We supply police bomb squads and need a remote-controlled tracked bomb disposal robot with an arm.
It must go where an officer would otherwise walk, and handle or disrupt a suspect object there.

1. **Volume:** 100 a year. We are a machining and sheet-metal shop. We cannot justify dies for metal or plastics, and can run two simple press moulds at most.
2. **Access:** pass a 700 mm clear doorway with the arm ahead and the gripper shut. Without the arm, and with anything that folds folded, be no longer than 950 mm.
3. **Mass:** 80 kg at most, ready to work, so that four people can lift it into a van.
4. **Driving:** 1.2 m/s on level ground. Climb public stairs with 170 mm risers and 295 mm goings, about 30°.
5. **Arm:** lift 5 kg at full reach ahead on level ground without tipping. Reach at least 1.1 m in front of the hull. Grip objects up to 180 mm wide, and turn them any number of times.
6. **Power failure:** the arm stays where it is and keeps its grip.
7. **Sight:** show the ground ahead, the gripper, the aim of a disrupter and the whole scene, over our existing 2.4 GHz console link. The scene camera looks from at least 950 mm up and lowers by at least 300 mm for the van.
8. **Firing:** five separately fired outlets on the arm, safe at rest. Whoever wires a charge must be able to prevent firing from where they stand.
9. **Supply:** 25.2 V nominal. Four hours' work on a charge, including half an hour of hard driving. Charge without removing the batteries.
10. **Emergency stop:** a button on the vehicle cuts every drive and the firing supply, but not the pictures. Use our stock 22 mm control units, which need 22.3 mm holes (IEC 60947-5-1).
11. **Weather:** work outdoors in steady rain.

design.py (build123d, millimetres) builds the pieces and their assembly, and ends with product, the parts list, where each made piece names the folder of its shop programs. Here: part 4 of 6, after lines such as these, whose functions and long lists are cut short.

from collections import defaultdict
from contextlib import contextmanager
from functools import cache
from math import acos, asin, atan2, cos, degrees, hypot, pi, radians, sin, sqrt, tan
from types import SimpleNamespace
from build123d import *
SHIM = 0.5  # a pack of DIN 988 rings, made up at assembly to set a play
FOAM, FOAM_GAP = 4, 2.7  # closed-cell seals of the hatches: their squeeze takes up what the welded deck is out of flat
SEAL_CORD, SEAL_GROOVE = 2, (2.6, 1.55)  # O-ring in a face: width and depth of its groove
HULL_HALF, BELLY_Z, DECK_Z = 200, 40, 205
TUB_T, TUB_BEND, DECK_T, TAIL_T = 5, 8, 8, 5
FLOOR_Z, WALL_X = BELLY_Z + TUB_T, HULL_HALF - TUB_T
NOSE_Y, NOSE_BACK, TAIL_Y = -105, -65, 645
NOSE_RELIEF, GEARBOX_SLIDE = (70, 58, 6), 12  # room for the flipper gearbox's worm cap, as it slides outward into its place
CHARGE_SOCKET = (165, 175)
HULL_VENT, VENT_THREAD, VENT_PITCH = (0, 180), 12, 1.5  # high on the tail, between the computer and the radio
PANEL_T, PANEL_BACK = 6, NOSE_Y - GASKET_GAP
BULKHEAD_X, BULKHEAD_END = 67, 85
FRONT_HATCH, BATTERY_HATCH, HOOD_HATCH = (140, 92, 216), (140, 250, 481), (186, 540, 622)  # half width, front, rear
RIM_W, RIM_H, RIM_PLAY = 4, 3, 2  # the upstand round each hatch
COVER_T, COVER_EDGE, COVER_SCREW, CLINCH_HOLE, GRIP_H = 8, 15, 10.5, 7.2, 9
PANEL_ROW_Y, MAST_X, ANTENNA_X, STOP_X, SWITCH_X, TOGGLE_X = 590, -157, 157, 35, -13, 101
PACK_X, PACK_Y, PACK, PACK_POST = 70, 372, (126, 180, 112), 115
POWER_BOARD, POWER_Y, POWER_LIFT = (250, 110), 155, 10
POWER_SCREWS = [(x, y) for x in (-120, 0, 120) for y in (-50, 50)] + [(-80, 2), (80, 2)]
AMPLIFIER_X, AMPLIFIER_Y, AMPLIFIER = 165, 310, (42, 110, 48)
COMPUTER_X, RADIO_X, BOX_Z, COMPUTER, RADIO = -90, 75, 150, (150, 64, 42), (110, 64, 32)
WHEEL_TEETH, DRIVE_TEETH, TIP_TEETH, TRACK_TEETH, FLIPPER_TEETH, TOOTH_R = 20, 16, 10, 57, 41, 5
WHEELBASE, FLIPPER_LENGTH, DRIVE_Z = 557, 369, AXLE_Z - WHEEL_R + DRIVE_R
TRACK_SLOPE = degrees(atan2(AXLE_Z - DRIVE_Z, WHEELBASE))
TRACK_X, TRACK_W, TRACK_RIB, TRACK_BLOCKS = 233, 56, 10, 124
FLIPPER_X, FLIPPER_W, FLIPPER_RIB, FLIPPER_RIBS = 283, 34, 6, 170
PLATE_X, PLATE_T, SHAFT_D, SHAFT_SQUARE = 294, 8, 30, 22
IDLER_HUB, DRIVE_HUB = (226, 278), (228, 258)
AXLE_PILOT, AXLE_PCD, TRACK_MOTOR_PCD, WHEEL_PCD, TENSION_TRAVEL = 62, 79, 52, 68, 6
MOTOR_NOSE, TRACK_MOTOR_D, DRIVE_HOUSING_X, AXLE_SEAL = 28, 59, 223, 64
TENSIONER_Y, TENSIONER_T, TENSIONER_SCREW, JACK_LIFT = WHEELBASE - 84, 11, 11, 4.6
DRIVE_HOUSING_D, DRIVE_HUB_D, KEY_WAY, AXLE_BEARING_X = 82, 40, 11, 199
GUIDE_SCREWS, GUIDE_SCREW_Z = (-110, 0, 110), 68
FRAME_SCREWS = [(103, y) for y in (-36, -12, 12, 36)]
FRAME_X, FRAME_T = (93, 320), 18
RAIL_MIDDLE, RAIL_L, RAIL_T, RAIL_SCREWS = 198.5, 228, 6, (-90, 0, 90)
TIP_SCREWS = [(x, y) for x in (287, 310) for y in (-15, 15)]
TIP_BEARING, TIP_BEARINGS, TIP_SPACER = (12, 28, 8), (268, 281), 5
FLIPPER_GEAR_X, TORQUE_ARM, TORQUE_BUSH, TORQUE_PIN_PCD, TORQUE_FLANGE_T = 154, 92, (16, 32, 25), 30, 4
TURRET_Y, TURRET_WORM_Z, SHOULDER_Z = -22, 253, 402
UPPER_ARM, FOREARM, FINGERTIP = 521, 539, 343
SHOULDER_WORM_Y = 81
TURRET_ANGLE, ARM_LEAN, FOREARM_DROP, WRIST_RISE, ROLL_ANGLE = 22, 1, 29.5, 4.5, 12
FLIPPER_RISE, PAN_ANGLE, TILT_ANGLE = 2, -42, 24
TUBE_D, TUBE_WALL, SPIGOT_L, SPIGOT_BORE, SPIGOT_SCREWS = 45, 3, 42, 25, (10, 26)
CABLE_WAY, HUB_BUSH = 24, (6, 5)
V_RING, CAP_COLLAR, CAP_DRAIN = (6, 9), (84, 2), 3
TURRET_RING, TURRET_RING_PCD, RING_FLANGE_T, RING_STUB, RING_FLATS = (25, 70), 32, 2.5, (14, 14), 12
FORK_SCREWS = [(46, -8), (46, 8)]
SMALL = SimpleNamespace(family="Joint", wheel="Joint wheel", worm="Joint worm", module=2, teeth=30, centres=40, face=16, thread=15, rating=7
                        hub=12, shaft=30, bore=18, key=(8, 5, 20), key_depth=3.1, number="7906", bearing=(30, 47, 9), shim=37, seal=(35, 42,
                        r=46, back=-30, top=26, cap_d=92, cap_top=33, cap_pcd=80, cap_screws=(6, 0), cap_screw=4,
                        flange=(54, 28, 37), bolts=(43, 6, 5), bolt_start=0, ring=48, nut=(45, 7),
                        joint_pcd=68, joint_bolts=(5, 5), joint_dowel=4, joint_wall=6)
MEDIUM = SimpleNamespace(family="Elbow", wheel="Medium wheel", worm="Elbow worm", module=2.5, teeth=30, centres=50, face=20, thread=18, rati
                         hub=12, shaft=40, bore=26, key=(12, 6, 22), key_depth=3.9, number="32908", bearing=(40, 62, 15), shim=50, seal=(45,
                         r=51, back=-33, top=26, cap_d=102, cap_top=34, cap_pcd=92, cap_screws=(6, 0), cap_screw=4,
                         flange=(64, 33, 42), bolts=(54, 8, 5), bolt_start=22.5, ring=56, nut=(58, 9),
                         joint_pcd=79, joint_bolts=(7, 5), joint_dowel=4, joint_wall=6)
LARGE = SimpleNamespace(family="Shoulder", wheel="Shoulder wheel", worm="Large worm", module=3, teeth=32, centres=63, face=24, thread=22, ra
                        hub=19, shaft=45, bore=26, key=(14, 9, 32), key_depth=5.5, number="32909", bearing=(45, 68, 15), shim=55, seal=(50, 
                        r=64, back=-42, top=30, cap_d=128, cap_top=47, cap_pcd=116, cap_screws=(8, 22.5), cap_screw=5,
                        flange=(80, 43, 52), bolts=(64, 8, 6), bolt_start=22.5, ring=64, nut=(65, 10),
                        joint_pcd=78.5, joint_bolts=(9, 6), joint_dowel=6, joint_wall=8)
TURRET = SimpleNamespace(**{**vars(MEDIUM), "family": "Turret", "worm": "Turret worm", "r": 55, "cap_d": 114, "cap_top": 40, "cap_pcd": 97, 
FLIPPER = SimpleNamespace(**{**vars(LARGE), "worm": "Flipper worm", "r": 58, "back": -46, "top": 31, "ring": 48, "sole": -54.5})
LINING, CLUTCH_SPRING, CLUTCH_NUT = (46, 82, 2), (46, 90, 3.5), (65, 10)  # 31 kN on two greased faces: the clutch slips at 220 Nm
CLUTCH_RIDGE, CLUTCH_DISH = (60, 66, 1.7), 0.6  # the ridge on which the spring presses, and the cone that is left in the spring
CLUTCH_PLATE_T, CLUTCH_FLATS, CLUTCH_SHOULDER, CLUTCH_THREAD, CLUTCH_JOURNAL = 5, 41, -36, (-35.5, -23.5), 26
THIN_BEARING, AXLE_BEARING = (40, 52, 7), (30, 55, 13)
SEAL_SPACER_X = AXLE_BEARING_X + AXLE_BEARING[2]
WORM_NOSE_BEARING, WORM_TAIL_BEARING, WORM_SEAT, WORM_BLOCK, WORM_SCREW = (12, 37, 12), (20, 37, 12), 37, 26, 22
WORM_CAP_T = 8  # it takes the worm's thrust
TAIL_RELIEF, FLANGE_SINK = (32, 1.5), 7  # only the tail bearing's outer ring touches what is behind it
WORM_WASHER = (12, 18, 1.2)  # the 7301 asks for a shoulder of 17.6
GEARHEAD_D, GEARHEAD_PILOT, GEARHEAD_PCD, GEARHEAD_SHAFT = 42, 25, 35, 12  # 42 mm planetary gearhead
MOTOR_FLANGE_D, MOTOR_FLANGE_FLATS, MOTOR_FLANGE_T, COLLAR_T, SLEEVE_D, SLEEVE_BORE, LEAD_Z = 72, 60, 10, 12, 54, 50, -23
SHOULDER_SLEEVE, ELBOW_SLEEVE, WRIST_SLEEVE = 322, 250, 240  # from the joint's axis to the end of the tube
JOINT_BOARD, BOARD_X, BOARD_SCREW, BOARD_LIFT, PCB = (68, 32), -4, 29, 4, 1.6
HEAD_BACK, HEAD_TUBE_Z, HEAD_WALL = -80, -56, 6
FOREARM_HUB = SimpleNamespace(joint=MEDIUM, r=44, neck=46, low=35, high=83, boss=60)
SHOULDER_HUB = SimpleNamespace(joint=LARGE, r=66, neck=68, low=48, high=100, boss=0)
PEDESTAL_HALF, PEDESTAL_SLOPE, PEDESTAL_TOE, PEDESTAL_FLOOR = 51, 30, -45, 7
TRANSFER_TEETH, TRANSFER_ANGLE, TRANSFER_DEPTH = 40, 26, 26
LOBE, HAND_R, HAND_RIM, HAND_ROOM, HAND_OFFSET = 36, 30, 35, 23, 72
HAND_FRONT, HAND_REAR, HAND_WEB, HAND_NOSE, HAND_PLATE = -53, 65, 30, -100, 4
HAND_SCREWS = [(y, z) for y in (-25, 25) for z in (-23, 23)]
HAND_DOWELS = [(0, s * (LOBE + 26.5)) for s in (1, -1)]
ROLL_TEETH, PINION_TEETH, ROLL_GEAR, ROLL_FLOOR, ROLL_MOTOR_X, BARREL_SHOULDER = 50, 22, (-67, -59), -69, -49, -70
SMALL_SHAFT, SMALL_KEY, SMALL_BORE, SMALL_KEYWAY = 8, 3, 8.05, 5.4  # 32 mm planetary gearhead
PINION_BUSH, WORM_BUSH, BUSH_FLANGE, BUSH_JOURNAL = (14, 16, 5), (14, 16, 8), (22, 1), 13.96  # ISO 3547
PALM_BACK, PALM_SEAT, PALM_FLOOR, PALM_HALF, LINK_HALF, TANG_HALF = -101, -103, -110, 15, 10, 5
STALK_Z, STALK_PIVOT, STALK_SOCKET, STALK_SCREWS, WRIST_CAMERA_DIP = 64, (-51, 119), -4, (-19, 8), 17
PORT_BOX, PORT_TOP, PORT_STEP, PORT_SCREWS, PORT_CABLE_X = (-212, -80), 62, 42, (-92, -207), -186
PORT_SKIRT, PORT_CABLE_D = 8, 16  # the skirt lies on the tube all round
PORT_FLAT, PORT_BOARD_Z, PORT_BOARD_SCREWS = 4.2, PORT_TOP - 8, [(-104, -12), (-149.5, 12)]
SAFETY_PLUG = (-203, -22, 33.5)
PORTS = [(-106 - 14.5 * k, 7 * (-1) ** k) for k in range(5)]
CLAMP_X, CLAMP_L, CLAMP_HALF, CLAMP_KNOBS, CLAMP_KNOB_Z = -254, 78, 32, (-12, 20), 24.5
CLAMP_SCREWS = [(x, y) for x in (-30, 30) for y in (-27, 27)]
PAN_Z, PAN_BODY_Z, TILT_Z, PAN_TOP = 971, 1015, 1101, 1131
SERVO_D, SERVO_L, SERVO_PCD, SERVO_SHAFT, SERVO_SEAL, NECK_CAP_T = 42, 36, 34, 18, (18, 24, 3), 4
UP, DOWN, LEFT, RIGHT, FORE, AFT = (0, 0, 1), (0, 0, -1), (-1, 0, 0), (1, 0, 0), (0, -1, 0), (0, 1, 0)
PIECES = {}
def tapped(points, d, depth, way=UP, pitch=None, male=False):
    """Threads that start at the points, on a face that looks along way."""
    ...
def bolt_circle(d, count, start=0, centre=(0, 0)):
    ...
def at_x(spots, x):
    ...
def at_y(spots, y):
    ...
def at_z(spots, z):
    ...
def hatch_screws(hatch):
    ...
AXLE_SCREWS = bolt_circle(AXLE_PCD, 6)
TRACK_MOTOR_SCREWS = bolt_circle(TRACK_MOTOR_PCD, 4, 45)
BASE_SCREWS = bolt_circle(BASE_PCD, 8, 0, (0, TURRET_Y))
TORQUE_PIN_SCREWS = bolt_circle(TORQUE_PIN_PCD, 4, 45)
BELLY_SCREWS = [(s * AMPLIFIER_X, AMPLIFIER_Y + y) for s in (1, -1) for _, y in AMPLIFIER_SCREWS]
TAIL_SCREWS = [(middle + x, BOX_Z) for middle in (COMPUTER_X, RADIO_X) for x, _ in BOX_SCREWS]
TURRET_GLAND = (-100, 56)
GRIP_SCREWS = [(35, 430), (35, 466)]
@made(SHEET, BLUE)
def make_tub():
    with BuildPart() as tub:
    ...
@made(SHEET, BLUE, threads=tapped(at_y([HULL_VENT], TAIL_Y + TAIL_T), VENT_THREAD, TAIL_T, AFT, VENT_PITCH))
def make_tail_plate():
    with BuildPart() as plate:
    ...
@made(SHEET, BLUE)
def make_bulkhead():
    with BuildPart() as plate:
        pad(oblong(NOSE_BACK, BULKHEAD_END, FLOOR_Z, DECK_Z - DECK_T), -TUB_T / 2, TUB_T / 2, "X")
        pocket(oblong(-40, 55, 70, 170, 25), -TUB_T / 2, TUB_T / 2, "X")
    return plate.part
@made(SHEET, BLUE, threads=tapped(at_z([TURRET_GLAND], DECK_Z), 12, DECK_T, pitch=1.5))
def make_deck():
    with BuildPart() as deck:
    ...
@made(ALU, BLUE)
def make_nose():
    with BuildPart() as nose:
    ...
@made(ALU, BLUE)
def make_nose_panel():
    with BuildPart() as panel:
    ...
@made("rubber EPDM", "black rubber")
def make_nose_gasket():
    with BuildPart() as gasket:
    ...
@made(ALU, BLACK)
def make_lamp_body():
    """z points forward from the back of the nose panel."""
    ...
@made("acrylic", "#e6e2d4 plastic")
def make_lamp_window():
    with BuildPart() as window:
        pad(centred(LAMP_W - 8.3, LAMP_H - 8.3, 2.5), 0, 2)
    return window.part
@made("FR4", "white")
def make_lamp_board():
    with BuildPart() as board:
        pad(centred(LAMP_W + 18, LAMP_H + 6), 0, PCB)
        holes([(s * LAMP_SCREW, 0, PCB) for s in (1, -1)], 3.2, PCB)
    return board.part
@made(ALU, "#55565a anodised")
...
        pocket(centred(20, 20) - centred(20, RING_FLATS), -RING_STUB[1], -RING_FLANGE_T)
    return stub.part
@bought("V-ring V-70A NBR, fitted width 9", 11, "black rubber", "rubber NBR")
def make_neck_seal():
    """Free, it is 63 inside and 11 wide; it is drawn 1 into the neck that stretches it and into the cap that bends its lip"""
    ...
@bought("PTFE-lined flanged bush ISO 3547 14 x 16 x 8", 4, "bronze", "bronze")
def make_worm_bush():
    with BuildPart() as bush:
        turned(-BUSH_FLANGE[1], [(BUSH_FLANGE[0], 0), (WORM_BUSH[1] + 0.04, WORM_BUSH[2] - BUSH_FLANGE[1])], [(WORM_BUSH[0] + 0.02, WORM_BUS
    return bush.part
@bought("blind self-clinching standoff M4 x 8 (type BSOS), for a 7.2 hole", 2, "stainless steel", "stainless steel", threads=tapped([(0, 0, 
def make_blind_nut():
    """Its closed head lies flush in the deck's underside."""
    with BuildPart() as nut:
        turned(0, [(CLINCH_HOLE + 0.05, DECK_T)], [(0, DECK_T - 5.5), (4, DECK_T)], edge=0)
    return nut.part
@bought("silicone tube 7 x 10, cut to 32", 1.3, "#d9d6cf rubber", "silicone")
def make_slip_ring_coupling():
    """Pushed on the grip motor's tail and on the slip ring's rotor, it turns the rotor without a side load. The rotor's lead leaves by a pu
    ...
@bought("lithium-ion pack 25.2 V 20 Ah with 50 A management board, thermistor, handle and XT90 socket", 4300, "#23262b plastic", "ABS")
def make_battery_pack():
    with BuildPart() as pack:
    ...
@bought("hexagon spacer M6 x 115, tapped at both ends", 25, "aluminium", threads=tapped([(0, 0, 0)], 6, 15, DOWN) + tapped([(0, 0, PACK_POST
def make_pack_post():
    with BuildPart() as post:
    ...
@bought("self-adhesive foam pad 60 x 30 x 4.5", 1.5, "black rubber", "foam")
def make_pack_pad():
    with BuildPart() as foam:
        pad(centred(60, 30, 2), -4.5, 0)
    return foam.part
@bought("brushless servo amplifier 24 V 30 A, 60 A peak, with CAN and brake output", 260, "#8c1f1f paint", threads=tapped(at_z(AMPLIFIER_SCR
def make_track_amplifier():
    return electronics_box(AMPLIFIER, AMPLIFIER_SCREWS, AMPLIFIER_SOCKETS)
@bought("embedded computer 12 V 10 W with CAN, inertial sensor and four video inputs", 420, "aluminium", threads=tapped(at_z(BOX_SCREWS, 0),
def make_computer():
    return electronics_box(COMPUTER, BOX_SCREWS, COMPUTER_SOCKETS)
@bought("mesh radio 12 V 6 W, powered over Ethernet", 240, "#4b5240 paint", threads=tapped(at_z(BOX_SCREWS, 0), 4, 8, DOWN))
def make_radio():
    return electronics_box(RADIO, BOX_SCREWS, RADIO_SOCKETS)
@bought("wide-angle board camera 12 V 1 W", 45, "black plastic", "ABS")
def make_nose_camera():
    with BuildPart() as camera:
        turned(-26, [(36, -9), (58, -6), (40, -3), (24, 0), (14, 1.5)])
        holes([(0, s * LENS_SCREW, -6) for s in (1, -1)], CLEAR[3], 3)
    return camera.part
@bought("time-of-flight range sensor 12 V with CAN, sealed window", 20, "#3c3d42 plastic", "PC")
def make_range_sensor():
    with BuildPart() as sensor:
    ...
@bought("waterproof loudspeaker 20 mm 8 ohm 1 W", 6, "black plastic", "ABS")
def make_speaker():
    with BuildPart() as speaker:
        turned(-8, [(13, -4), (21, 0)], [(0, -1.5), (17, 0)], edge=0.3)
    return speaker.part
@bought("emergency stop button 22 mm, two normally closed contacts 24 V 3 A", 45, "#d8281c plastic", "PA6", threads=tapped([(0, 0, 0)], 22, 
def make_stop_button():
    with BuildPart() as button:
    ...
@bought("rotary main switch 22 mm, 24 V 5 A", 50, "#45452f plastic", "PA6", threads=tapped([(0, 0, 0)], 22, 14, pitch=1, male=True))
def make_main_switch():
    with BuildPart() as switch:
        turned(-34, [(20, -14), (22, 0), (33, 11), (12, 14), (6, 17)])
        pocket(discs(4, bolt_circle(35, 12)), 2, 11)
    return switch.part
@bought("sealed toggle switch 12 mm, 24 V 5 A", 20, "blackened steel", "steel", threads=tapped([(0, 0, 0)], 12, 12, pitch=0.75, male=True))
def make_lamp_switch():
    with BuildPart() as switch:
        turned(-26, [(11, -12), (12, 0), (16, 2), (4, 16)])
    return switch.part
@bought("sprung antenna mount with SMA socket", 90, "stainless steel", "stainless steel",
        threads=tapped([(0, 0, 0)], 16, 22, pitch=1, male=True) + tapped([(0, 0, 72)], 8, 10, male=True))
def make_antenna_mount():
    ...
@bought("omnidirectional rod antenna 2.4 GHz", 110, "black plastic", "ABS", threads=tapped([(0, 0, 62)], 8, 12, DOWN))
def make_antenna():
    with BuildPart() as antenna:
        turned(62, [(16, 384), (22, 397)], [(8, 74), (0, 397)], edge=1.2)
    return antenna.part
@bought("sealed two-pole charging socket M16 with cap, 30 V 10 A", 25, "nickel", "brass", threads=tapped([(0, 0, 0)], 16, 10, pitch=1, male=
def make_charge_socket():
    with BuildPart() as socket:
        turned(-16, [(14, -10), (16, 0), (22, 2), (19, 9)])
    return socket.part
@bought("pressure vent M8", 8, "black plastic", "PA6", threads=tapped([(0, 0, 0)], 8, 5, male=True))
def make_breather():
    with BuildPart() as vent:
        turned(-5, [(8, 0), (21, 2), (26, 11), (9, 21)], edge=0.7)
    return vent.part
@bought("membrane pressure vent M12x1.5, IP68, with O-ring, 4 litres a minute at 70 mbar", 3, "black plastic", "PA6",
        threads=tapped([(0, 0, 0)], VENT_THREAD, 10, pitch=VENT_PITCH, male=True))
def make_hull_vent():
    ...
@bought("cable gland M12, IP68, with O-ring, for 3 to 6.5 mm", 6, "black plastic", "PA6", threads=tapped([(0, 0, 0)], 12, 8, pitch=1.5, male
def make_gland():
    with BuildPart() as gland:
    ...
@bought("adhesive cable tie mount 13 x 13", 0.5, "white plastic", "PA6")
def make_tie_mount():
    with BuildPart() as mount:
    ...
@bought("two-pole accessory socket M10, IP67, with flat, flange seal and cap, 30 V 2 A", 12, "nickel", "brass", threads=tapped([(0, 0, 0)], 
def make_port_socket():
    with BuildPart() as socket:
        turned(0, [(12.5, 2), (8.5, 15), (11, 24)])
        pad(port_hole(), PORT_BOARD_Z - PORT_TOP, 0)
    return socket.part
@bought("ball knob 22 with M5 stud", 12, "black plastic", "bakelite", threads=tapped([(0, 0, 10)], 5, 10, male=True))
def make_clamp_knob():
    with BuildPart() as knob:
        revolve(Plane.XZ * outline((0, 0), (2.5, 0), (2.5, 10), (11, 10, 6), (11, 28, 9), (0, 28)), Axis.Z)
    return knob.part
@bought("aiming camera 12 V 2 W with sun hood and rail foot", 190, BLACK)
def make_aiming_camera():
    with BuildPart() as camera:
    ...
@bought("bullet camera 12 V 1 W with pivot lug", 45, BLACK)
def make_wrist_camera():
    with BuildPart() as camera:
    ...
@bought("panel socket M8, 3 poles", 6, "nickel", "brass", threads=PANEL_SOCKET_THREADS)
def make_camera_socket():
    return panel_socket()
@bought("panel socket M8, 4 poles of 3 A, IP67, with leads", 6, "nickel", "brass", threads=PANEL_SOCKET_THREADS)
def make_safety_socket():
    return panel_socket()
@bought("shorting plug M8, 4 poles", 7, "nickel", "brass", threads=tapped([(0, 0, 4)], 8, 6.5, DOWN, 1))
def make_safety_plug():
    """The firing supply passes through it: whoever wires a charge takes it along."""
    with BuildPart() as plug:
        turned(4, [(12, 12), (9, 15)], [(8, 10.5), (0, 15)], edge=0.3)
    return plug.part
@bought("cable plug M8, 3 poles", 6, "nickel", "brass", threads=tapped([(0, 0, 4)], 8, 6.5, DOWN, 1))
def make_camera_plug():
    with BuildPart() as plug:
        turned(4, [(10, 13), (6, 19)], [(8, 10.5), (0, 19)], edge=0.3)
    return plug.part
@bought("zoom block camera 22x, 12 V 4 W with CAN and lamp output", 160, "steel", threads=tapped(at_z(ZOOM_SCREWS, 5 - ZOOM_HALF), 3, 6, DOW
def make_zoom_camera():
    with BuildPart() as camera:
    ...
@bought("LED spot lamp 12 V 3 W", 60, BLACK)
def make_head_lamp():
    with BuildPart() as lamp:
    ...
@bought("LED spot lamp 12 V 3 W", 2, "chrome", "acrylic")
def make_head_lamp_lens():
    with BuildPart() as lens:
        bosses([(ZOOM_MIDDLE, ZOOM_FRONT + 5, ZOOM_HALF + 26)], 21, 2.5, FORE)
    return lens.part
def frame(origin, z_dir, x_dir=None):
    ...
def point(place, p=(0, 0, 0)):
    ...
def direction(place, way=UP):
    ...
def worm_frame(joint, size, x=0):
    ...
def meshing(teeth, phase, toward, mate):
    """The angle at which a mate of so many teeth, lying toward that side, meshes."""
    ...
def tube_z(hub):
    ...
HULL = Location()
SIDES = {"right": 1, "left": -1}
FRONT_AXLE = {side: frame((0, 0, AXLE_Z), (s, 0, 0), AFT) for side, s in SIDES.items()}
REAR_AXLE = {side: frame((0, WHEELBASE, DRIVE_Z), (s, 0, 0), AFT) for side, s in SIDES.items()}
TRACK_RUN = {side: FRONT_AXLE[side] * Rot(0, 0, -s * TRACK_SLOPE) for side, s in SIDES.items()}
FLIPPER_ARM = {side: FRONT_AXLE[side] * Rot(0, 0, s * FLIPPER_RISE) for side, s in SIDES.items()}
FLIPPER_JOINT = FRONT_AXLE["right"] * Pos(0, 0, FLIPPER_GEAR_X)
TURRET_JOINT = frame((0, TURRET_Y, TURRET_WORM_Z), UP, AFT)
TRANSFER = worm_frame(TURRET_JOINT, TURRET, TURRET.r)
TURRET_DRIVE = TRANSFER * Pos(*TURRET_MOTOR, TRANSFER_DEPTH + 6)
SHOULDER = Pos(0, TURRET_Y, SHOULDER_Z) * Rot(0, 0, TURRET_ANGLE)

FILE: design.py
SHOULDER_JOINT = SHOULDER * frame((0, SHOULDER_WORM_Y, 0), AFT, RIGHT)
UPPER_ARM_Y = SHOULDER_WORM_Y + tube_z(SHOULDER_HUB)
UPPER = SHOULDER * Rot(0, -ARM_LEAN, 0)
ELBOW_JOINT = UPPER * frame((0, UPPER_ARM_Y + HEAD_TUBE_Z, UPPER_ARM), FORE, DOWN)
ELBOW = UPPER * Pos(0, UPPER_ARM_Y + HEAD_TUBE_Z - tube_z(FOREARM_HUB), UPPER_ARM) * Rot(0, ARM_LEAN - FOREARM_DROP, 0)
WRIST_JOINT = ELBOW * frame((-FOREARM, -HEAD_TUBE_Z, 0), AFT, RIGHT)
HAND = ELBOW * Pos(-FOREARM, HAND_OFFSET - HEAD_TUBE_Z, 0) * Rot(0, WRIST_RISE, 0)
GRIPPER = HAND * Rot(ROLL_ANGLE, 0, 0)
ALONG_X = Plane.YZ.location
ROLL_DRIVE = HAND * Pos(ROLL_MOTOR_X, 0, LOBE) * ALONG_X
GRIP_DRIVE = GRIPPER * Pos(PALM_SEAT + 12, 0, 0) * ALONG_X
FINGERS = {"far": GRIPPER, "near": GRIPPER * Rot(180, 0, 0)}
TURRET_TURN, SHOULDER_TURN, ELBOW_TURN = TURRET_ANGLE - 90, -90 - ARM_LEAN, FOREARM_DROP - ARM_LEAN - 90  # of each output against its case
SHOULDER_OUTPUT, ELBOW_OUTPUT = SHOULDER_JOINT * Rot(0, 0, SHOULDER_TURN), ELBOW_JOINT * Rot(0, 0, ELBOW_TURN)
MAST = Pos(MAST_X, PANEL_ROW_Y, 0)
PAN = MAST * Rot(0, 0, PAN_ANGLE)
TILT_DRIVE = PAN * Pos(TILT_FACE - SERVO_L, 0, TILT_Z) * ALONG_X
ZOOM = PAN * Pos(0, 0, TILT_Z) * Rot(TILT_ANGLE, 0, 0)
PANEL = frame((0, PANEL_BACK, 0), FORE, RIGHT)

# ---------------------------------------------------------------- fitting: every copy with its place, body, joins and step
# Screws and lock nuts go in with medium-strength thread locker, which also seals tapped through holes and countersinks;
# machined faces that are screwed together with no gasket get flange sealant; the gear cases are packed with grease. None of these is listed
PLACES, BODIES, JOINS, BENCHES, NAMED = defaultdict(list), defaultdict(list), [], [[]], {}


def copy_of(name, place, body, **joins):
    PLACES[name].append(place)
    copy = f"{name}-{len(PLACES[name])}"
    BODIES[body].append(copy)
    JOINS.extend([copy, other, how] for how, others in joins.items() for other in ([others] if isinstance(others, str) else others))
    return copy


def put(copies, place=HULL, way=UP, travel=60, **more):
    BENCHES[-1].append({"put": copies, **({} if "path" in more or "in_place" in more else {"from": direction(place, way), "travel": travel}), **more})


def fit(name, place, body, way=UP, travel=60, **joins):
    copy = copy_of(name, place, body, **joins)
    put([copy], place, way, travel)
    return copy


@contextmanager
def bench(name, place=HULL, way=UP, travel=100, **more):
    """What is fitted inside is built aside, then put on as one."""
    BENCHES.append([])
    yield
    steps = BENCHES.pop()
    BENCHES[-1].append({"group": name, "steps": steps})
    put(["@" + name], place, way, travel, **more)


def screws(kind, d, length, place, points, body, way=UP, sunk=0, **more):
    name = standard(f"{kind} screw M{d}x{length}", {"bought": f"{SCREW_STANDARDS[kind]} M{d}x{length}", "finish": "black stainless steel"}, make_screw, kind, d, length)
    put([copy_of(name, place * frame(p, way), body) for p in points], place, way, length + sunk + 2, **more)


def sealed_screws(d, length, place, points, body, way=UP):
    """Button screws that pass the hull's skin, each on a steel washer with a rubber lip."""
    bore, outside = {4: (4.5, 7), 5: (5.7, 10)}[d]
    washer = standard(f"Bonded washer M{d}", {"bought": f"bonded washer {bore} x {outside} x 1", "material": "stainless steel", "finish": "stainless steel"}, make_ring, bore, outside, 1)
    put([copy_of(washer, place * frame(p, way), body) for p in points], place, way, 5)
    screws("Button", d, length, place * Pos(*way), points, body, way)


def bearing(number, sizes, place, inner, outer, way=UP, shaft=None, housing=None):
    """Both rings, pressed on the shaft or into the housing; gives their copies."""
    # The outer rings of the worms' and the arm joints' bearings are push fits (H7) that the shims' preload holds on their shoulders
    bore, d, width = sizes
    kind = {"3": "taper roller bearing", "6": "sealed ball bearing", "7": "angular contact ball bearing"}[number[0]]
    race, grams = round(bore + 0.32 * (d - bore), 1), (d * d - bore * bore) * width * 0.0043
    listed = number in ("6001", "6004")
    rings = []
    for ring, body, diameters, share, mate in (("inner", inner, (bore, race), 0.35, shaft), ("outer", outer, (round(race + 0.2, 1), d), 0.65, housing)):
        entry = {"bought": f"BEARING {number}"} if listed else {"bought": f"{kind} {number}, {bore} x {d} x {width}", "material": "steel", "finish": "steel", "grams": round(grams * share)}
        rings.append(copy_of(standard(f"Bearing {number} {ring} ring", entry, make_ring, *diameters, width), place, body, **({"press": mate} if mate else {})))
    put(rings, place, way, 60)
    return rings


def shim(bore, d, place, body, thickness=SHIM, way=UP):
    entry = {"bought": f"shim rings DIN 988 {bore} x {d}, made up to about {thickness:g}", "material": "steel", "finish": "steel"}
    fit(standard(f"Shim {bore}x{d}", entry, make_ring, bore + 0.1, d - 0.1, thickness), place, body, way, 70)


def o_ring(bore, cord, place, body):
    fit(standard(f"O-ring {bore}x{cord}", {"bought": f"ORING {bore}x{cord}"}, make_o_ring, bore, cord), place, body, DOWN, 12)


def lip_seal(sizes, place, body, housing, way=UP):
    size, (bore, d, width) = "x".join(map(str, sizes)), sizes
    grams = round((d * d - bore * bore) * width * 0.0012, 1)
    return fit(standard(f"Lip seal {size}", {"bought": f"radial shaft seal {size} NBR", "material": "rubber NBR", "finish": "black rubber", "grams": grams}, make_lip_seal, *sizes),
               place, body, way, 30, press=housing)


def key(sizes, place, body, shaft, form="A"):
    size = "x".join(map(str, sizes))
    entry = {"bought": f"parallel key DIN 6885 {form} {size}", "material": "steel", "finish": "steel"}
    return fit(standard(f"Key {size}", entry, make_key, *sizes, form), place, body, RIGHT, 8, press=shaft)


def dowels(length, place, points, body, host, way=UP, d=4):
    name = standard(f"Dowel {d}x{length}", {"bought": f"ISO2338 {d}x{length}"}, make_ring, 0, d, length)
    put([copy_of(name, place * frame(p, way), body, press=host) for p in points], place, way, length + 5)


def lock_nut(thread, sizes, place, body):
    """Not magnetic, as those of the arm joints lie on the magnet rings."""
    entry = {"bought": f"slotted lock nut M{thread}x1.5, stainless A4", "material": "stainless steel", "finish": "stainless steel", "threads": tapped([(0, 0, 0)], thread, sizes[1], pitch=1.5)}
    return fit(standard(f"Lock nut M{thread}", entry, make_lock_nut, thread, *sizes), place, body, DOWN, 30)


def panel_nut(thread, pitch, place, body="hull", wall=2, **more):
    entry = {"bought": f"panel nut M{thread}x{pitch}", "material": "brass", "finish": "nickel", "threads": tapped([(0, 0, 3)], thread, 3, pitch=pitch)}
    put([copy_of(standard(f"Panel nut M{thread}", entry, make_nut, thread, thread + 2 * wall, 3), place * Pos(0, 0, -3), body)], place, DOWN, 40, **more)


def standoffs(thread, height, place, points, body, way=UP):
    entry = {"bought": f"hexagon standoff M{thread}x{height}, male and female", "material": "stainless steel", "finish": "stainless steel",
             "threads": tapped([(0, 0, 0)], thread, 4, male=True) + tapped([(0, 0, height)], thread, 2.5 * thread)}
    name = standard(f"Standoff M{thread}x{height}", entry, make_standoff, thread, 5.5, height, 4)
    put([copy_of(name, place * frame(p, way), body) for p in points], place, way, 45)


def magnet_ring(name, bore, d, hub):
    return standard(name, {"bought": f"encoder magnet ring {bore} x {d}, N42, diametral, on a hub with a wall of 1.5 under the magnet", "material": "aluminium", "finish": "#55565a paint"}, make_magnet_ring, bore, d, hub)


def cable_bush(place, body, host, bore=5, d=CABLE_WAY, length=8, out=((0, 0, 45),)):
    """out: the moves by which it would leave."""
    entry = {"bought": f"split cable bush {bore} x {d} x {length}", "material": "rubber EPDM", "finish": "black rubber"}
    bush = copy_of(standard(f"Cable bush {bore}x{d}", entry, make_ring, bore, d + 0.2, length), place, body, press=host)
    put([bush], path=[direction(place, move) for move in out])
    return bush


def fit_worm(label, joint, size, turn, fixed, case):
    """The worm screws itself in through its wheel; then its bearings and the cap on its nose."""
    body, axis = f"{label} worm", worm_frame(joint, size)
    NAMED[body] = copy_of(size.worm, axis * Rot(0, 0, size.teeth * turn), body)
    put([NAMED[body]], axis, UP, 2 * size.r, lead=pi * size.module, at=point(axis))
    if worm_washer(size):
        entry = {"bought": "hardened support washer DIN 988 SS 12 x 18 x 1.2", "material": "steel", "finish": "steel"}
        fit(standard("Support washer 12x18", entry, make_ring, WORM_WASHER[0] + 0.1, *WORM_WASHER[1:]), axis * Pos(0, 0, 2 - size.r + WORM_NOSE_BEARING[2]), body, DOWN)
    bearing("7301", WORM_NOSE_BEARING, axis * Pos(0, 0, 2 - size.r), body, fixed, DOWN, NAMED[body], case)
    bearing("32904", WORM_TAIL_BEARING, axis * Pos(0, 0, size.r + 2 - WORM_TAIL_BEARING[2]), body, fixed, UP, NAMED[body], case)
    nose = joint * frame((-size.r, size.centres, 0), LEFT, AFT)
    shim(26, WORM_SEAT, nose * Pos(0, 0, -2), fixed)
    fit("Worm cap", nose, fixed)
    screws("Button", 4, 16, nose, at_z(WORM_SQUARE, WORM_CAP_T), fixed)

def fit_motor(label, place, fixed, turning, turn, *shaft):
    """A gearmotor's case and its output shaft."""
    name = f"{label.capitalize()} motor"
    output = standard(f"{name} shaft", {"bought": PIECES[name]["bought"], "material": "steel", "finish": "steel"}, make_output_shaft, *shaft)
    NAMED[f"{label} drive"] = [copy_of(name, place, fixed), copy_of(output, place * Rot(0, 0, turn), turning)]
    put(NAMED[f"{label} drive"], place, UP, 70)


def fit_flanged_motor(label, joint, size, turn, fixed, **more):
    face = worm_frame(joint, size, size.r)
    with bench(f"{label} motor", face, **more):
        flange = fit("Motor flange", face, fixed)
        if size is not FLIPPER:
            cable_bush(face * Pos(0, LEAD_Z - 0.5), fixed, flange, 4.5, 5.5, MOTOR_FLANGE_T)
        fit_motor(label, face * Pos(0, 0, MOTOR_FLANGE_T), fixed, f"{label} worm", size.teeth * turn, GEARHEAD_SHAFT, 25, 4, 9, 23)
        screws("Cap", 4, 10, face, at_z(GEARHEAD_SCREWS, FLANGE_SINK), fixed, DOWN)
    return face


def fit_joint_board(label, place, body, name="Joint board"):
    NAMED[f"{label} board"] = fit(name, place, body, UP, 30)
    screws("Cap", 3, 8, place, [(s * BOARD_SCREW, 0, PCB) for s in (1, -1)], body)


def board_frame(joint, size):
    return joint * frame((BOARD_X, board_y(size), size.back - BOARD_LIFT), DOWN, RIGHT)


def fit_gearbox(label, joint, size, turn, fixed, moving):
    """Case, hollow shaft, wheel, bearings, encoder and worm of an arm joint."""
    family, output = size.family, joint * Rot(0, 0, turn)
    case = NAMED[f"{label} case"] = fit(f"{family} case", joint, fixed)
    shim(size.shim, size.bearing[1], joint * Pos(0, 0, -size.hub - size.bearing[2] - SHIM), fixed)
    bearing(size.number, size.bearing, joint * Pos(0, 0, -size.hub - size.bearing[2]), moving, fixed, housing=case)
    with bench(f"{label} shaft", joint):
        shaft = fit(f"{family} shaft", output, moving)
        dowels(16 if label == "wrist" else 10, output, at_z(flange_dowel(size), size.flange[2] - 6), moving, shaft)
        with bench(f"{label} cap", joint, DOWN):
            cap = fit(f"{family} cap", joint, fixed)
            lip_seal(size.seal, joint * Pos(0, 0, size.flange[1] - 1 - size.seal[2]), fixed, cap)
            bearing(size.number, size.bearing, joint * Pos(0, 0, size.hub), moving, fixed, DOWN, housing=cap)
        for angle in (0, 180):
            key(size.key, output * Rot(0, 0, angle) * Pos(size.shaft / 2 - size.key_depth, 0, 0), moving, shaft, "B")
        NAMED[f"{label} wheel"] = fit(size.wheel, output, moving, DOWN, 80)
    screws("Cap", size.cap_screw, 2 * size.cap_screw + 2, joint, at_z(cap_screws(size), size.top + 3), fixed)
    ring = magnet_ring(f"Encoder ring {size.shaft}", size.shaft, size.ring, -nut_z(size) - 8 - size.hub - size.bearing[2])
    fit(ring, output * Pos(0, 0, nut_z(size)), moving, DOWN)
    lock_nut(size.shaft, size.nut, output * Pos(0, 0, nut_z(size)), moving)
    fit_worm(label, joint, size, turn, fixed, case)
    fit_joint_board(label, board_frame(joint, size), fixed, "Shoulder board" if size is LARGE else "Joint board")
    return case


def fit_pitch_joint(label, joint, size, turn, fixed, moving, sleeve_end, stay=None, arm=None):
    """A gearbox with its sleeved motor, screwed to the link before it; a stay clamps the sleeve's end to that link's tube."""
    with bench(f"{label} joint", joint):
        case = fit_gearbox(label, joint, size, turn, fixed, moving)
        dowels(16 if size is LARGE else 10, joint, at_z(joint_dowels(size), size.back + size.joint_wall), fixed, case, DOWN, size.joint_dowel)
        collar_at, axis = fit_flanged_motor(label, joint, size, turn, fixed) * Pos(0, 0, MOTOR_FLANGE_T), worm_frame(joint, size)
        with bench(f"{label} sleeve", axis, UP, sleeve_end):
            collar = fit("Sleeve collar", collar_at, fixed)
            sleeve = fit(f"{label.capitalize()} sleeve", axis, fixed, glue=collar)
            fit("Sleeve end", axis * Pos(0, 0, sleeve_end), fixed, glue=sleeve)
        screws("Cap", 4, 30, collar_at, at_z(WORM_SQUARE, COLLAR_T), fixed)
    d, spots = size.joint_bolts[1], at_z(joint_screws(size), size.back - size.joint_wall)
    if size is LARGE:  # a low head at the top, under the pedestal's sloping cover
        screws("Button", d, size.joint_wall + 2 * d, joint, [spots.pop(len(spots) // 2)], fixed, DOWN)
    screws("Cap", d, size.joint_wall + 2 * d, joint, spots, fixed, DOWN)
    if stay:
        stay_at = axis * Pos(0, 0, sleeve_end) * Rot(0, 0, degrees(atan2(-HEAD_TUBE_Z, size.centres)))
        put([copy_of(stay, stay_at, fixed, glue=sleeve)], path=[direction(stay_at, move) for move in ((0, 0, 40), (100, 0, 0))])
        band_at = stay_at * Pos(-stay_reach(size), 0, 0)
        fit("Stay band", band_at, fixed, LEFT, 30, clamp=arm)
        screws("Cap", 3, 12, band_at, at_x(BAND_SCREWS, -6), fixed, LEFT)


def fit_hub_bush(body, hub, output):
    """Is laid round the bus once that is in, and pushed into the spigot's mouth under the hub's cover."""
    place = output * frame((hub.r - 6, 0, tube_z(hub)), RIGHT, UP)
    NAMED[f"{body} bush"] = cable_bush(place, body, NAMED[f"{body} hub"], HUB_BUSH[0], SPIGOT_BORE, HUB_BUSH[1], ((0, 0, -7.7), (50, 0, 0)))


def fit_link(body, hub_name, hub, output, tube_at, head_name, next_joint, next_size):
    """Hub, tube and head, bonded and screwed, then bolted to a joint's flange."""
    def cross_screws(place, neck, z):
        for s in (1, -1):
            screws("Button", 4, 10, place, [(neck + x, 0, z + s * TUBE_D / 2) for x in SPIGOT_SCREWS], body, (0, 0, s))
    with bench(body, output):
        root = NAMED[f"{body} hub"] = fit(hub_name, output, body)
        arm = fit(f"{body.capitalize()} tube", tube_at, body, glue=root)
        NAMED[f"{body} head"] = fit(head_name, next_joint, body, LEFT, glue=arm)
        cross_screws(output, hub.neck, tube_z(hub))
        cross_screws(next_joint, next_size.r, HEAD_TUBE_Z)
    screws("Cap", hub.joint.bolts[2], 16, output, at_z(flange_screws(hub.joint), hub.joint.flange[2] + 7), body)
    return arm


def weld_hull():
    """TIG, in a jig; the seam under the turret's base is dressed flush. The rims are seal-welded inside their openings."""
    tub = fit("Tub", HULL, "hull")
    nose = fit("Nose", HULL, "hull", FORE, weld=tub)
    tail = fit("Tail plate", HULL, "hull", AFT, weld=tub)
    for s in (1, -1):
        fit("Bulkhead", Pos(s * BULKHEAD_X, 0, 0), "hull", UP, 170, weld=tub)
    with bench("deck", travel=60):
        deck = fit("Deck", HULL, "hull", weld=[tub, nose, tail])
        for name in ("Front", "Battery", "Hood"):
            fit(f"{name} rim", Pos(0, 0, DECK_Z), "hull", weld=deck)
        put([copy_of("Blind nut", Pos(*spot, DECK_Z - DECK_T), "hull", press=deck) for spot in hatch_screws(FRONT_HATCH) + hatch_screws(BATTERY_HATCH)], HULL, DOWN, 20)


def tie_mount(name, place, at, way, along, body, host, *out):
    """Stuck on a face that looks along way, for a bundle that runs along; out: the moves by which it would leave."""
    NAMED[f"{name} tie"] = copy_of("Tie mount", place * frame(at, way, along), body, glue=host)
    put([NAMED[f"{name} tie"]], path=[direction(place, move) for move in out])


def fit_hull_ties():
    for side, s in SIDES.items():
        for name, y, z in (("low", 185, 105), ("supply", 225, 120), ("front", 250, 170), ("middle", 390, 170), ("motor", 450, 135), ("rear", 530, 170)):
            tie_mount(f"{side} {name}", HULL, (s * WALL_X, y, z), (-s, 0, 0), AFT, "hull", "Tub-1", (-s * 90, PACK_Y - y, 0), (0, 0, 150))
        for name, z in (("bulkhead", 125), ("low bulkhead", 95))[:1 + (s < 0)]:
            tie_mount(f"{side} {name}", HULL, (s * BULKHEAD_X + TUB_T / 2, 70, z), RIGHT, AFT, "hull", f"Bulkhead-{1 + (s < 0)}", (20, 0, 0), (0, -220, 0))
    for name, y in (("floor", 60), ("nose", 0)):
        tie_mount(name, HULL, (0, y, FLOOR_Z), UP, AFT, "hull", "Tub-1", (0, 0, 50), (0, -220, 0))


def fit_flipper_drive():
    joint, size, turning = FLIPPER_JOINT, FLIPPER, FLIPPER_ARM["right"]
    sleeve_at = turning * Pos(0, 0, FLIPPER_GEAR_X)
    with bench("flipper gearbox", path=[[0, 0, 1], [-GEARBOX_SLIDE, 0, 0], [0, BATTERY_HATCH[1] + size.r + WORM_CAP_T + 2.5, 0], [-80, 0, 0], [0, 0, 200]]):
        case = fit("Flipper case", joint, "hull")
        bush = fit("Torque bush", joint * Pos(TORQUE_ARM, 0, size.top - TORQUE_BUSH[2]), "hull", press=case)
        with bench("flipper clutch", joint):
            hub = fit("Clutch hub", sleeve_at, "flippers")
            lining = standard("Clutch lining", {"bought": "sintered friction lining 46 x 82 x 2", "material": "sintered bronze", "finish": "bronze"}, make_ring, *LINING)
            plate_z = -size.face / 2 - LINING[2]
            nut_at = joint * Pos(0, 0, plate_z - CLUTCH_PLATE_T - CLUTCH_RIDGE[2] - CLUTCH_DISH / 2 - CLUTCH_SPRING[2])
            fit(lining, joint * Pos(0, 0, size.face / 2), "flippers", DOWN)
            NAMED["flipper wheel"] = fit("Clutch wheel", joint, "flippers", DOWN)
            fit(lining, joint * Pos(0, 0, plate_z), "flippers", DOWN)
            fit("Clutch plate", sleeve_at * Pos(0, 0, plate_z), "flippers", DOWN)
            fit("Clutch spring", nut_at, "flippers", DOWN)
            lock_nut(45, CLUTCH_NUT, nut_at, "flippers")
            seats = [bearing("6808", THIN_BEARING, joint * Pos(0, 0, z), "flippers", "hull", way, shaft=hub)[1] for z, way in ((CLUTCH_SHOULDER - THIN_BEARING[2], DOWN), (CLUTCH_JOURNAL, UP))]
        JOINS.append([seats[0], case, "press"])
        fit("Flipper case lid", joint, "hull", press=seats[1])
        screws("Button", 4, 12, joint, at_z(FLIPPER_LID_SCREWS, size.top + 6), "hull")
        fit_worm("flipper", joint, size, 0, "hull", case)
        fit_joint_board("flipper", board_frame(joint, size), "hull")
    pin_at = FRONT_AXLE["right"] * Pos(TORQUE_ARM, 0, 0)
    fit("Torque pin", pin_at, "hull", press=bush)
    screws("Button", 5, 8, pin_at, at_z(TORQUE_PIN_SCREWS, HULL_HALF + TORQUE_FLANGE_T), "hull")
    by_hatch = [[0, 240, 0], [-80, 0, 0], [0, 0, 120]]
    screws("Cap", 4, 16, fit_flanged_motor("flipper", joint, size, 0, "hull", path=by_hatch), at_z(WORM_SQUARE, MOTOR_FLANGE_T), "hull", path=by_hatch)
    with bench("flipper shaft", turning, UP, 520):
        shaft = fit("Flipper shaft", turning, "flippers")
        key((8, 5, 56), sleeve_at * Pos(SHAFT_D / 2 - 3, 0, 0), "flippers", shaft)
    fit(magnet_ring("Flipper encoder ring", SHAFT_D, size.ring, 4), sleeve_at * Pos(0, 0, nut_z(size)), "flippers", DOWN, 430, glue=shaft)


def fit_belt(name, place, body):
    belt = copy_of(name, place, body)
    with bench(belt.lower(), in_place="wound"):
        JOINS.append([belt, fit(f"{name} ply", place, body), "overmould"])
        put([belt], in_place="poured")
    return belt


def fit_track(side):
    front, rear, s = FRONT_AXLE[side], REAR_AXLE[side], SIDES[side]
    drive, idler, keyed = f"{side} drive", f"{side} idler", rear * Rot(0, 0, 180 / DRIVE_TEETH - s * TRACK_SLOPE)
    in_groove = Pos(0, 0, HULL_HALF + SEAL_GROOVE[1] / 2)
    NAMED[f"{side} track drive"] = motor = [copy_of("Track motor", rear, "hull"), copy_of("Track motor shaft", keyed, drive)]
    put(motor, path=[[-s * 68, 0, 0], [0, 0, 20], [0, -170, 0], [-s * 70, 0, 0], [0, 0, 200]])
    with bench(f"{side} drive housing", rear):
        housing = fit("Drive housing", rear, "hull")
        bearing("6004", (20, 42, 12), rear * Pos(0, 0, 203), drive, "hull", housing=housing)
        lip_seal((26, 42, 7), rear * Pos(0, 0, 215.5), "hull", housing)
        fit("Drive seal", rear * in_groove, "hull", DOWN, 12)
    sealed_screws(5, 40, rear, at_z(TRACK_MOTOR_SCREWS, DRIVE_HOUSING_X), "hull")  # tightened through the wheel, once the track is jacked taut
    fit("Drive spacer", rear, drive)
    key((6, 6, 25), keyed * Pos(6.5, 0, 242.5), drive, motor[1])
    block = rear * Pos(TENSIONER_Y - WHEELBASE, 0, 0)
    fit("Tensioner block", block, "hull")
    screws("Cap", 5, 16, block, [(0, v * TENSIONER_SCREW, HULL_HALF + TENSIONER_T) for v in (1, -1)], "hull")
    entry = {"bought": "socket head screw M5x60, threaded to the head", "material": "stainless steel", "finish": "black stainless steel", "threads": tapped([(0, 0, 0)], 5, 60, male=True)}
    fit(standard("Jack screw", entry, make_screw, "Cap", 5, 60), rear * frame((-DRIVE_HOUSING_D / 2 - 60, 0, HULL_HALF + JACK_LIFT), LEFT), "hull", UP, 62)
    with bench(f"{side} axle housing", front, UP, 120):
        housing = fit("Axle housing", front, "hull")
        bearing("6006", AXLE_BEARING, front * Pos(0, 0, AXLE_BEARING_X), "flippers", "hull", housing=housing)
        lip_seal((38, 55, 7), front * Pos(0, 0, 214), "hull", housing)
        o_ring(AXLE_SEAL, SEAL_CORD, front * in_groove, "hull")
    screws("Cap", 5, 12, front, at_z(AXLE_SCREWS, 207), "hull")
    with bench(f"{side} seal spacer", front):
        fit("Seal spacer", front, "flippers")
        o_ring(SHAFT_D, SEAL_CORD, front * Pos(0, 0, SEAL_SPACER_X + SEAL_GROOVE[0] / 2), "flippers")
    guide = Pos(s * HULL_HALF, WHEELBASE / 2, 0) * Rot(0, 0, 90 - 90 * s)
    fit("Track guide", guide, "hull", RIGHT)
    screws("Button", 5, 16, guide, [(11, y, GUIDE_SCREW_Z) for y in GUIDE_SCREWS], "hull", RIGHT)
    NAMED[drive] = fit("Drive wheel", keyed, drive)
    fit("End washer", rear * Pos(0, 0, WHEEL_FACES[1]), drive)
    screws("Countersunk", 8, 20, rear, [(0, 0, WHEEL_FACES[1] + 5.5)], drive)
    with bench(f"{side} idler", front, UP, 110):
        NAMED[idler] = wheel = fit("Idler wheel", TRACK_RUN[side], idler)
        bearing("6006", AXLE_BEARING, front * Pos(0, 0, IDLER_HUB[0]), "flippers", idler, DOWN, housing=wheel)
        fit("Bearing spacer", front, "flippers")
        bearing("6006", AXLE_BEARING, front * Pos(0, 0, IDLER_HUB[1] - AXLE_BEARING[2]), "flippers", idler, housing=wheel)
        NAMED[f"{side} flipper wheel"] = fit("Flipper wheel", TRACK_RUN[side], idler)
        screws("Button", 5, 16, TRACK_RUN[side], at_z(bolt_circle(WHEEL_PCD, 6), 285), idler)
    fit("Outer spacer", front, "flippers")
    shim(SHAFT_D, 42, front * Pos(0, 0, PLATE_X - 2 * SHIM), "flippers", 2 * SHIM)  # takes up the welded hull's width
    # It is endless: looped over the idler, it slides on with the drive wheel while the motor is slack
    NAMED[f"{side} track"] = fit_belt("Main track", TRACK_RUN["right"] * Pos(0, 0, s * TRACK_X), "hull")


def fit_flipper(side):
    arm, tip = FLIPPER_ARM[side], FLIPPER_ARM[side] * Pos(FLIPPER_LENGTH, 0, 0)
    with bench(f"{side} flipper", arm):
        fit("Flipper frame", arm, "flippers")
        for rail in RAILS:
            fit("Slide rail", arm * rail, "flippers", DOWN)
            screws("Button", 4, 12, arm * rail, at_z(RAIL_HOLES, PLATE_X - FRAME_T - RAIL_T), "flippers", DOWN)
        fit("Flipper plate", arm, "flippers")
        screws("Countersunk", 6, 20, arm, at_z(FRAME_SCREWS, PLATE_X + PLATE_T), "flippers")
        with bench(f"{side} flipper tip", arm):
            NAMED[f"{side} tip"] = wheel = fit("Tip wheel", tip * Rot(0, 0, SIDES[side] * (0.5 - FLIPPER_SHIFT) * 360 / TIP_TEETH), f"{side} tip")
            inner, outer = (tip * Pos(0, 0, z) for z in TIP_BEARINGS)
            bearing("6001", TIP_BEARING, inner, "flippers", f"{side} tip", DOWN, housing=wheel)
            fit("Tip axle", tip, "flippers", DOWN)
            fit("Tip spacer", inner * Pos(0, 0, TIP_BEARING[2]), "flippers")
            bearing("6001", TIP_BEARING, outer, "flippers", f"{side} tip", housing=wheel)
            fit("Tip spacer", outer * Pos(0, 0, TIP_BEARING[2]), "flippers")
            fit("Tip plate", arm, "flippers")
            screws("Countersunk", 6, 16, tip, [(0, 0, PLATE_X + 5)], "flippers")
        screws("Button", 6, 16, arm, at_z(TIP_SCREWS, PLATE_X + 5), "flippers")
    fit("End washer", arm * Pos(0, 0, PLATE_X + PLATE_T), "flippers")
    screws("Countersunk", 8, 20, arm, [(0, 0, PLATE_X + PLATE_T + 5.5)], "flippers")
    # It is endless, and goes on with the tip wheel before the tip plate is screwed down
    NAMED[f"{side} flipper track"] = fit_belt("Flipper track", FLIPPER_ARM["right"] * Pos(0, 0, SIDES[side] * FLIPPER_X), "flippers")


def on_tail(x):
    return frame((x, TAIL_Y, BOX_Z), FORE, RIGHT)


def fit_electronics():
    standoffs(3, POWER_LIFT, Pos(0, POWER_Y, 0), at_z(POWER_SCREWS, FLOOR_Z), "hull")
    board = Pos(0, POWER_Y, FLOOR_Z + POWER_LIFT)
    fit("Power board", board, "hull", UP, 170)
    screws("Cap", 3, 8, board, at_z(POWER_SCREWS, PCB), "hull")
    for s in SIDES.values():
        put([copy_of("Track amplifier", Pos(s * AMPLIFIER_X, AMPLIFIER_Y, FLOOR_Z), "hull")], path=[[0, 0, 12], [-s * 60, 0, 0], [0, 0, 170]])
    for name, x in (("Computer", COMPUTER_X), ("Radio", RADIO_X)):
        put([copy_of(name, on_tail(x), "hull")], path=[[0, -50, 0], [-x, 0, 0], [0, 0, 100]])
    screws("Countersunk", 4, 12, HULL, at_y(TAIL_SCREWS, TAIL_Y + TAIL_T), "hull", AFT)
    screws("Countersunk", 4, 12, HULL, at_z(BELLY_SCREWS, BELLY_Z), "hull", DOWN)
    charge_at = frame(at_y([CHARGE_SOCKET], TAIL_Y + TAIL_T)[0], AFT)
    fit("Charge socket", charge_at, "hull")
    panel_nut(16, 1, charge_at * Pos(0, 0, -TAIL_T), path=[[0, -50, 0], [-100, 0, 0], [0, 0, 100]])
    fit("Hull vent", frame(at_y([HULL_VENT], TAIL_Y + TAIL_T)[0], AFT), "hull", UP, 20)
    fit("Pack post", Pos(0, PACK_Y, FLOOR_Z), "hull", UP, 170)
    screws("Countersunk", 6, 16, HULL, [(0, PACK_Y, BELLY_Z)], "hull", DOWN)


def fit_packs():
    for s in SIDES.values():
        fit("Battery pack", Pos(s * PACK_X, PACK_Y, FLOOR_Z), "hull", UP, 180)
    top = Pos(0, PACK_Y, FLOOR_Z + PACK_POST)
    with bench("pack bar"):
        bar = fit("Pack bar", top, "hull")
        for s in SIDES.values():
            fit("Pack pad", top * Pos(s * 50, 0), "hull", DOWN, 10, glue=bar)
    screws("Button", 6, 16, top, [(0, 0, 5)], "hull")


def fit_foam(name, lid):
    fit(f"{name} gasket", Pos(0, 0, DECK_Z + RIM_H + FOAM_GAP - FOAM), "hull", DOWN, 20, glue=lid)


def fit_cover(name, hatch):
    """The front cover, over the fuses, slides out from under the turret's motor."""
    cover = Pos(0, 0, DECK_Z)
    with bench(f"{name.lower()} cover", path=[[0, 0, 6], [0, 165, 0], [0, 0, 50]] if hatch is FRONT_HATCH else [[0, 0, 50]]):
        fit_foam(name, fit(f"{name} cover", cover, "hull"))
        if hatch is BATTERY_HATCH:
            fit("Cover grip", cover * Pos(0, 0, COVER_T), "hull")
            sealed_screws(4, 10, cover, at_z(GRIP_SCREWS, RIM_H + FOAM_GAP), "hull", DOWN)
    screws("Button", 4, 12, cover, at_z(hatch_screws(hatch), COVER_T), "hull")


def fit_transfer_gear(place, body, way):
    fit("Transfer gear", place, body, way)
    screws("Set", 3, 6, place, TRANSFER_SET_SCREW, body, AFT)


def fit_turret():
    joint, ring = TURRET_JOINT, Pos(0, TURRET_Y, TURRET_WORM_Z + shaft_end(TURRET))
    put([copy_of("Ring fork", Pos(0, TURRET_Y, DECK_Z - DECK_T), "hull")], path=[[0, 0, -60], [0, -150, 0]])
    screws("Countersunk", 4, 12, Pos(0, TURRET_Y, 0), at_z(FORK_SCREWS, DECK_Z), "hull")
    fit("Turret base", joint, "hull")
    screws("Cap", 8, 16, HULL, at_z(BASE_SCREWS, DECK_Z + 6.5), "hull")
    NAMED["turret gland"] = fit("Gland", Pos(*TURRET_GLAND, DECK_Z), "hull")
    with bench("turret joint", joint):
        fit_gearbox("turret", joint, TURRET, TURRET_TURN, "hull", "turret")
        turning = ring * Rot(0, 0, TURRET_ANGLE)
        put([copy_of("Turret ring case", turning, "turret"), copy_of("Turret ring stub", ring, "hull")], ring, DOWN, 90)
        screws("Countersunk", 3, 8, turning, at_z(TURRET_RING_SCREWS, -RING_FLANGE_T), "turret", DOWN)
        dowels(12, TRANSFER, at_z(TRANSFER_DOWELS, TRANSFER_DEPTH - 6), "hull", fit("Transfer case", TRANSFER, "hull"))
        worm = TRANSFER * Rot(0, 0, TURRET.teeth * TURRET_TURN)
        with bench("transfer shaft", TRANSFER):
            shaft = fit("Transfer shaft", worm, "turret worm")
            for z in TRANSFER_KEYS:
                key((4, 4, 8), worm * Pos(GEARHEAD_SHAFT / 2 - 2.5, 0, z), "turret worm", shaft)
            fit_transfer_gear(worm, "turret worm", UP)
    screws("Cap", 6, 75, joint, at_z(turret_screws(), TURRET.cap_top - 9), "hull")


def fit_turret_motor():
    lid, turn = TRANSFER * Pos(0, 0, TRANSFER_DEPTH), meshing(TRANSFER_TEETH, TURRET.teeth * TURRET_TURN, 180 - TRANSFER_ANGLE, TRANSFER_TEETH)
    with bench("turret motor", TRANSFER, UP, 40):
        fit("Transfer lid", lid, "hull")
        fit_motor("turret", TURRET_DRIVE, "hull", "turret pinion", turn, GEARHEAD_SHAFT, 23, 4, 8, 22)
        screws("Countersunk", 4, 12, lid, at_z(bolt_circle(GEARHEAD_PCD, 4, 45, TURRET_MOTOR), 0), "hull", DOWN)
        fit_transfer_gear(TRANSFER * Pos(*TURRET_MOTOR) * Rot(0, 0, turn), "turret pinion", DOWN)
    screws("Cap", 4, 40, lid, at_z(transfer_bolts(), 6), "hull")
    screws("Button", 4, 12, lid, at_z(TRANSFER_SCREWS, 6), "hull", sunk=170)


def fit_arm():
    flange = TURRET_JOINT * Rot(0, 0, TURRET_TURN) * Pos(0, 0, TURRET.flange[2])
    with bench("turret neck", flange):
        neck = fit("Turret neck", flange, "turret")
        fit("Neck seal", TURRET_JOINT * Pos(0, 0, TURRET.cap_top + CAP_COLLAR[1]), "turret", DOWN, 20, press=neck)
    dowels(12, flange, at_z(flange_dowel(TURRET), NECK_H - 6), "turret", neck)
    fit("Pedestal", SHOULDER, "turret")
    screws("Cap", 6, 40, SHOULDER, at_z(flange_screws(TURRET), PEDESTAL_LOW + PEDESTAL_FLOOR), "turret", path=[[0, 0, 42], direction(SHOULDER, (0, -110, 0))])
    fit_pitch_joint("shoulder", SHOULDER_JOINT, LARGE, SHOULDER_TURN, "turret", "upper arm", SHOULDER_SLEEVE)
    NAMED["turret bush"] = cable_bush(SHOULDER * Pos(0, 0, PEDESTAL_LOW - 5), "turret", neck, 6, TURRET.bore, out=((0, 0, 22), (0, -110, 0)))
    upper = fit_link("upper arm", "Shoulder hub", SHOULDER_HUB, SHOULDER_OUTPUT, UPPER * frame((0, UPPER_ARM_Y, 0), UP, AFT), "Elbow head", ELBOW_JOINT, MEDIUM)
    fit("Breather", SHOULDER_OUTPUT * frame((0, 1.5 - SHOULDER_HUB.r, tube_z(SHOULDER_HUB)), FORE), "upper arm", UP, 20)
    fit_pitch_joint("elbow", ELBOW_JOINT, MEDIUM, ELBOW_TURN, "upper arm", "forearm", ELBOW_SLEEVE, "Elbow stay", upper)
    fit_hub_bush("upper arm", SHOULDER_HUB, SHOULDER_OUTPUT)
    fore = fit_link("forearm", "Forearm hub", FOREARM_HUB, ELBOW_OUTPUT, ELBOW * frame((0, 0, 0), LEFT, FORE), "Link head", WRIST_JOINT, SMALL)
    fit_pitch_joint("wrist", WRIST_JOINT, SMALL, WRIST_RISE, "forearm", "hand", WRIST_SLEEVE, "Sleeve stay", fore)
    fit_hub_bush("forearm", FOREARM_HUB, ELBOW_OUTPUT)
    cable_bush(ELBOW * Pos(PORT_CABLE_X, 0, TUBE_D / 2 - 4.5), "forearm", fore, 5, PORT_CABLE_D, 5)
    with bench("port box", ELBOW, UP, 30):
        box = fit("Port box", ELBOW, "forearm")
        cable_bush(ELBOW * frame((-174, *AIMING_LEAD), LEFT), "forearm", box, 2.5, 5.5, 4)
        sockets = [fit("Port socket", ELBOW * Pos(*spot, PORT_TOP), "forearm") for spot in PORTS]
        for spot in PORTS:
            panel_nut(10, 0.75, ELBOW * Pos(*spot, PORT_TOP - 3), "forearm", 1)
        board = ELBOW * frame((PORT_BOARD_X, 0, PORT_BOARD_Z), DOWN, RIGHT)
        fit("Port board", board, "forearm", solder=sockets)
        screws("Button", 3, 6, board, at_z(PORT_BOARD_HOLES, PCB), "forearm")
        for name in ("Safety socket", "Safety plug"):
            fit(name, ELBOW * frame(SAFETY_PLUG, FORE, RIGHT), "forearm", UP, 20)
    screws("Cap", 3, 30, ELBOW, [(PORT_SCREWS[0], 0, PORT_TOP - 12.5)], "forearm")
    screws("Cap", 3, 20, ELBOW, [(PORT_SCREWS[1], 0, PORT_STEP - 2.5)], "forearm")
    clamp = ELBOW * Pos(CLAMP_X, 0, 0)
    fit("Clamp saddle", clamp, "forearm", clamp=fore)
    fit("Clamp shell", clamp, "forearm", DOWN, clamp=fore)
    screws("Cap", 5, 25, clamp, at_z(CLAMP_SCREWS, -17), "forearm", DOWN, sunk=25)
    fit("Aiming camera", ELBOW, "forearm")
    for x in CLAMP_KNOBS:
        fit("Clamp knob", clamp * frame((x, -24.9, CLAMP_KNOB_Z), FORE), "forearm", UP, 20)


def fit_slip_ring(place, fixed, turning, motor=None, **driver):
    """motor: the one whose tail turns it through a coupling."""
    with bench(f"{turning} slip ring", place, DOWN, 70):
        rotor = copy_of("Slip ring rotor", place, turning, **driver)
        put([copy_of("Slip ring stator", place, fixed), rotor], place)
        if motor:
            fit("Slip ring coupling", GRIPPER * ALONG_X, turning, DOWN, 20, press=[rotor, motor])
    screws("Button", 3, 6, place, [(s * SLIP_RING_SCREW, 0, -2) for s in (1, -1)], fixed, DOWN)

def fit_hand():
    fit("Wrist spacer", WRIST_JOINT * Rot(0, 0, WRIST_RISE) * Pos(0, 0, SMALL.flange[2]), "hand")
    fit("Hand body", HAND, "hand", AFT)
    screws("Cap", 5, 20, HAND, at_y(flange_screws(SMALL), 6 - HAND_R), "hand", AFT)
    NAMED["hand bush"] = cable_bush(HAND * frame((HAND_WEB - 2, 0, -HAND_CABLE_Z), RIGHT), "hand", "Hand body-1", 3.7)
    cable_bush(HAND * frame((HAND_WEB - 1, 0, HAND_CABLE_Z), RIGHT), "hand", "Hand body-1", 21, length=6)
    barrel_at, pinion_at, turn = GRIPPER * ALONG_X, HAND * Pos(0, 0, LOBE) * ALONG_X, meshing(ROLL_TEETH, ROLL_ANGLE, 90, PINION_TEETH)
    with bench("roll motor", HAND, LEFT):
        bush = standard("Pinion bush", {"bought": "PTFE-lined plain bush ISO 3547 14 x 16 x 5", "material": "bronze", "finish": "bronze"},
                        make_ring, PINION_BUSH[0] + 0.02, PINION_BUSH[1] + 0.04, PINION_BUSH[2])
        fit(bush, pinion_at * Pos(0, 0, HAND_FRONT - HAND_PLATE), "hand", DOWN, 15, press=fit("Motor plate", HAND, "hand"))
        fit_motor("roll", ROLL_DRIVE, "hand", "roll pinion", turn, SMALL_SHAFT, 21, SMALL_KEY, 5, 19)
        screws("Countersunk", 3, 12, pinion_at, at_z(SMALL_MOTOR_SCREWS, HAND_FRONT - HAND_PLATE), "hand", DOWN)
        fit("Roll pinion", pinion_at * Rot(0, 0, turn), "roll pinion", DOWN)
    with bench("roll housing", HAND, LEFT):
        housing = fit("Roll housing", HAND, "hand")
        fit(bush, pinion_at * Pos(0, 0, ROLL_FLOOR - PINION_BUSH[2]), "hand", UP, 25, press=housing)
        dowels(16, HAND, at_x(HAND_DOWELS, HAND_FRONT - HAND_PLATE - 6), "hand", housing, RIGHT)
        with bench("roll barrel", HAND, RIGHT):
            barrel = fit("Roll barrel", barrel_at, "gripper")
            fit_motor("grip", GRIP_DRIVE, "gripper", "grip worm", 180, SMALL_SHAFT, 26, SMALL_KEY, 14, 24)
            screws("Cap", 3, 10, barrel_at, at_z(SMALL_MOTOR_SCREWS, PALM_SEAT + 7), "gripper", DOWN)
            JOINS.append([bearing("6808", THIN_BEARING, barrel_at * Pos(0, 0, -77), "gripper", "hand", DOWN, shaft=barrel)[1], housing, "press"])
        bearing("6808", THIN_BEARING, barrel_at * Pos(0, 0, -91), "gripper", "hand", DOWN, barrel, housing)
        circlip = standard("Circlip 40", {"bought": "circlip DIN 471 40x1.75", "material": "spring steel", "finish": "blackened steel", "flexible": True}, make_clip, 37.5, 43.5, 1.75, 5)
        fit(circlip, barrel_at * Pos(0, 0, -92.75), "gripper", DOWN, 20, snap=barrel)
        lip_seal((40, 52, 5), HAND * Pos(HAND_NOSE + 1, 0, 0) * ALONG_X, "hand", housing, DOWN)
    screws("Cap", 4, 20, HAND, at_x(HAND_SCREWS, HAND_NOSE + 34), "hand", LEFT)
    fit_slip_ring(HAND * frame((HAND_WEB + 4, 0, 0), LEFT, AFT), "hand", "gripper", NAMED["grip drive"][0])
    standoffs(3, 20, HAND, [(HAND_WEB + 4, 0, s * BOARD_SCREW) for s in (1, -1)], "hand", RIGHT)
    fit_joint_board("hand", HAND * frame((HAND_BOARD_X, 0, 0), RIGHT, UP), "hand", "Hand board")
    fit("Camera stalk", HAND, "hand")
    screws("Cap", 3, 12, HAND, [(x, -1, STALK_Z + 8) for x in STALK_SCREWS], "hand")
    for name in ("Camera socket", "Camera plug"):
        fit(name, HAND * Pos(STALK_SOCKET, -1, STALK_Z + 8), "hand", UP, 20)
    fit("Wrist camera", WRIST_CAMERA, "hand", FORE, 30)
    screws("Button", 4, 8, WRIST_CAMERA, [(0, 1, 0)], "hand", FORE)


WRIST_CAMERA = HAND * Pos(STALK_PIVOT[0], 0, STALK_PIVOT[1]) * Rot(0, -WRIST_CAMERA_DIP, 0)


def fit_pin(name, half, place, body, host):
    pin = fit(name, place, body, UP, 40, press=host)
    clip = standard("E clip 5", {"bought": "DIN6799 5"}, make_clip, 5, 11, 0.7, 4.1)
    fit(clip, place * Pos(0, 0, -half - 0.82), body, LEFT, 8, snap=pin)
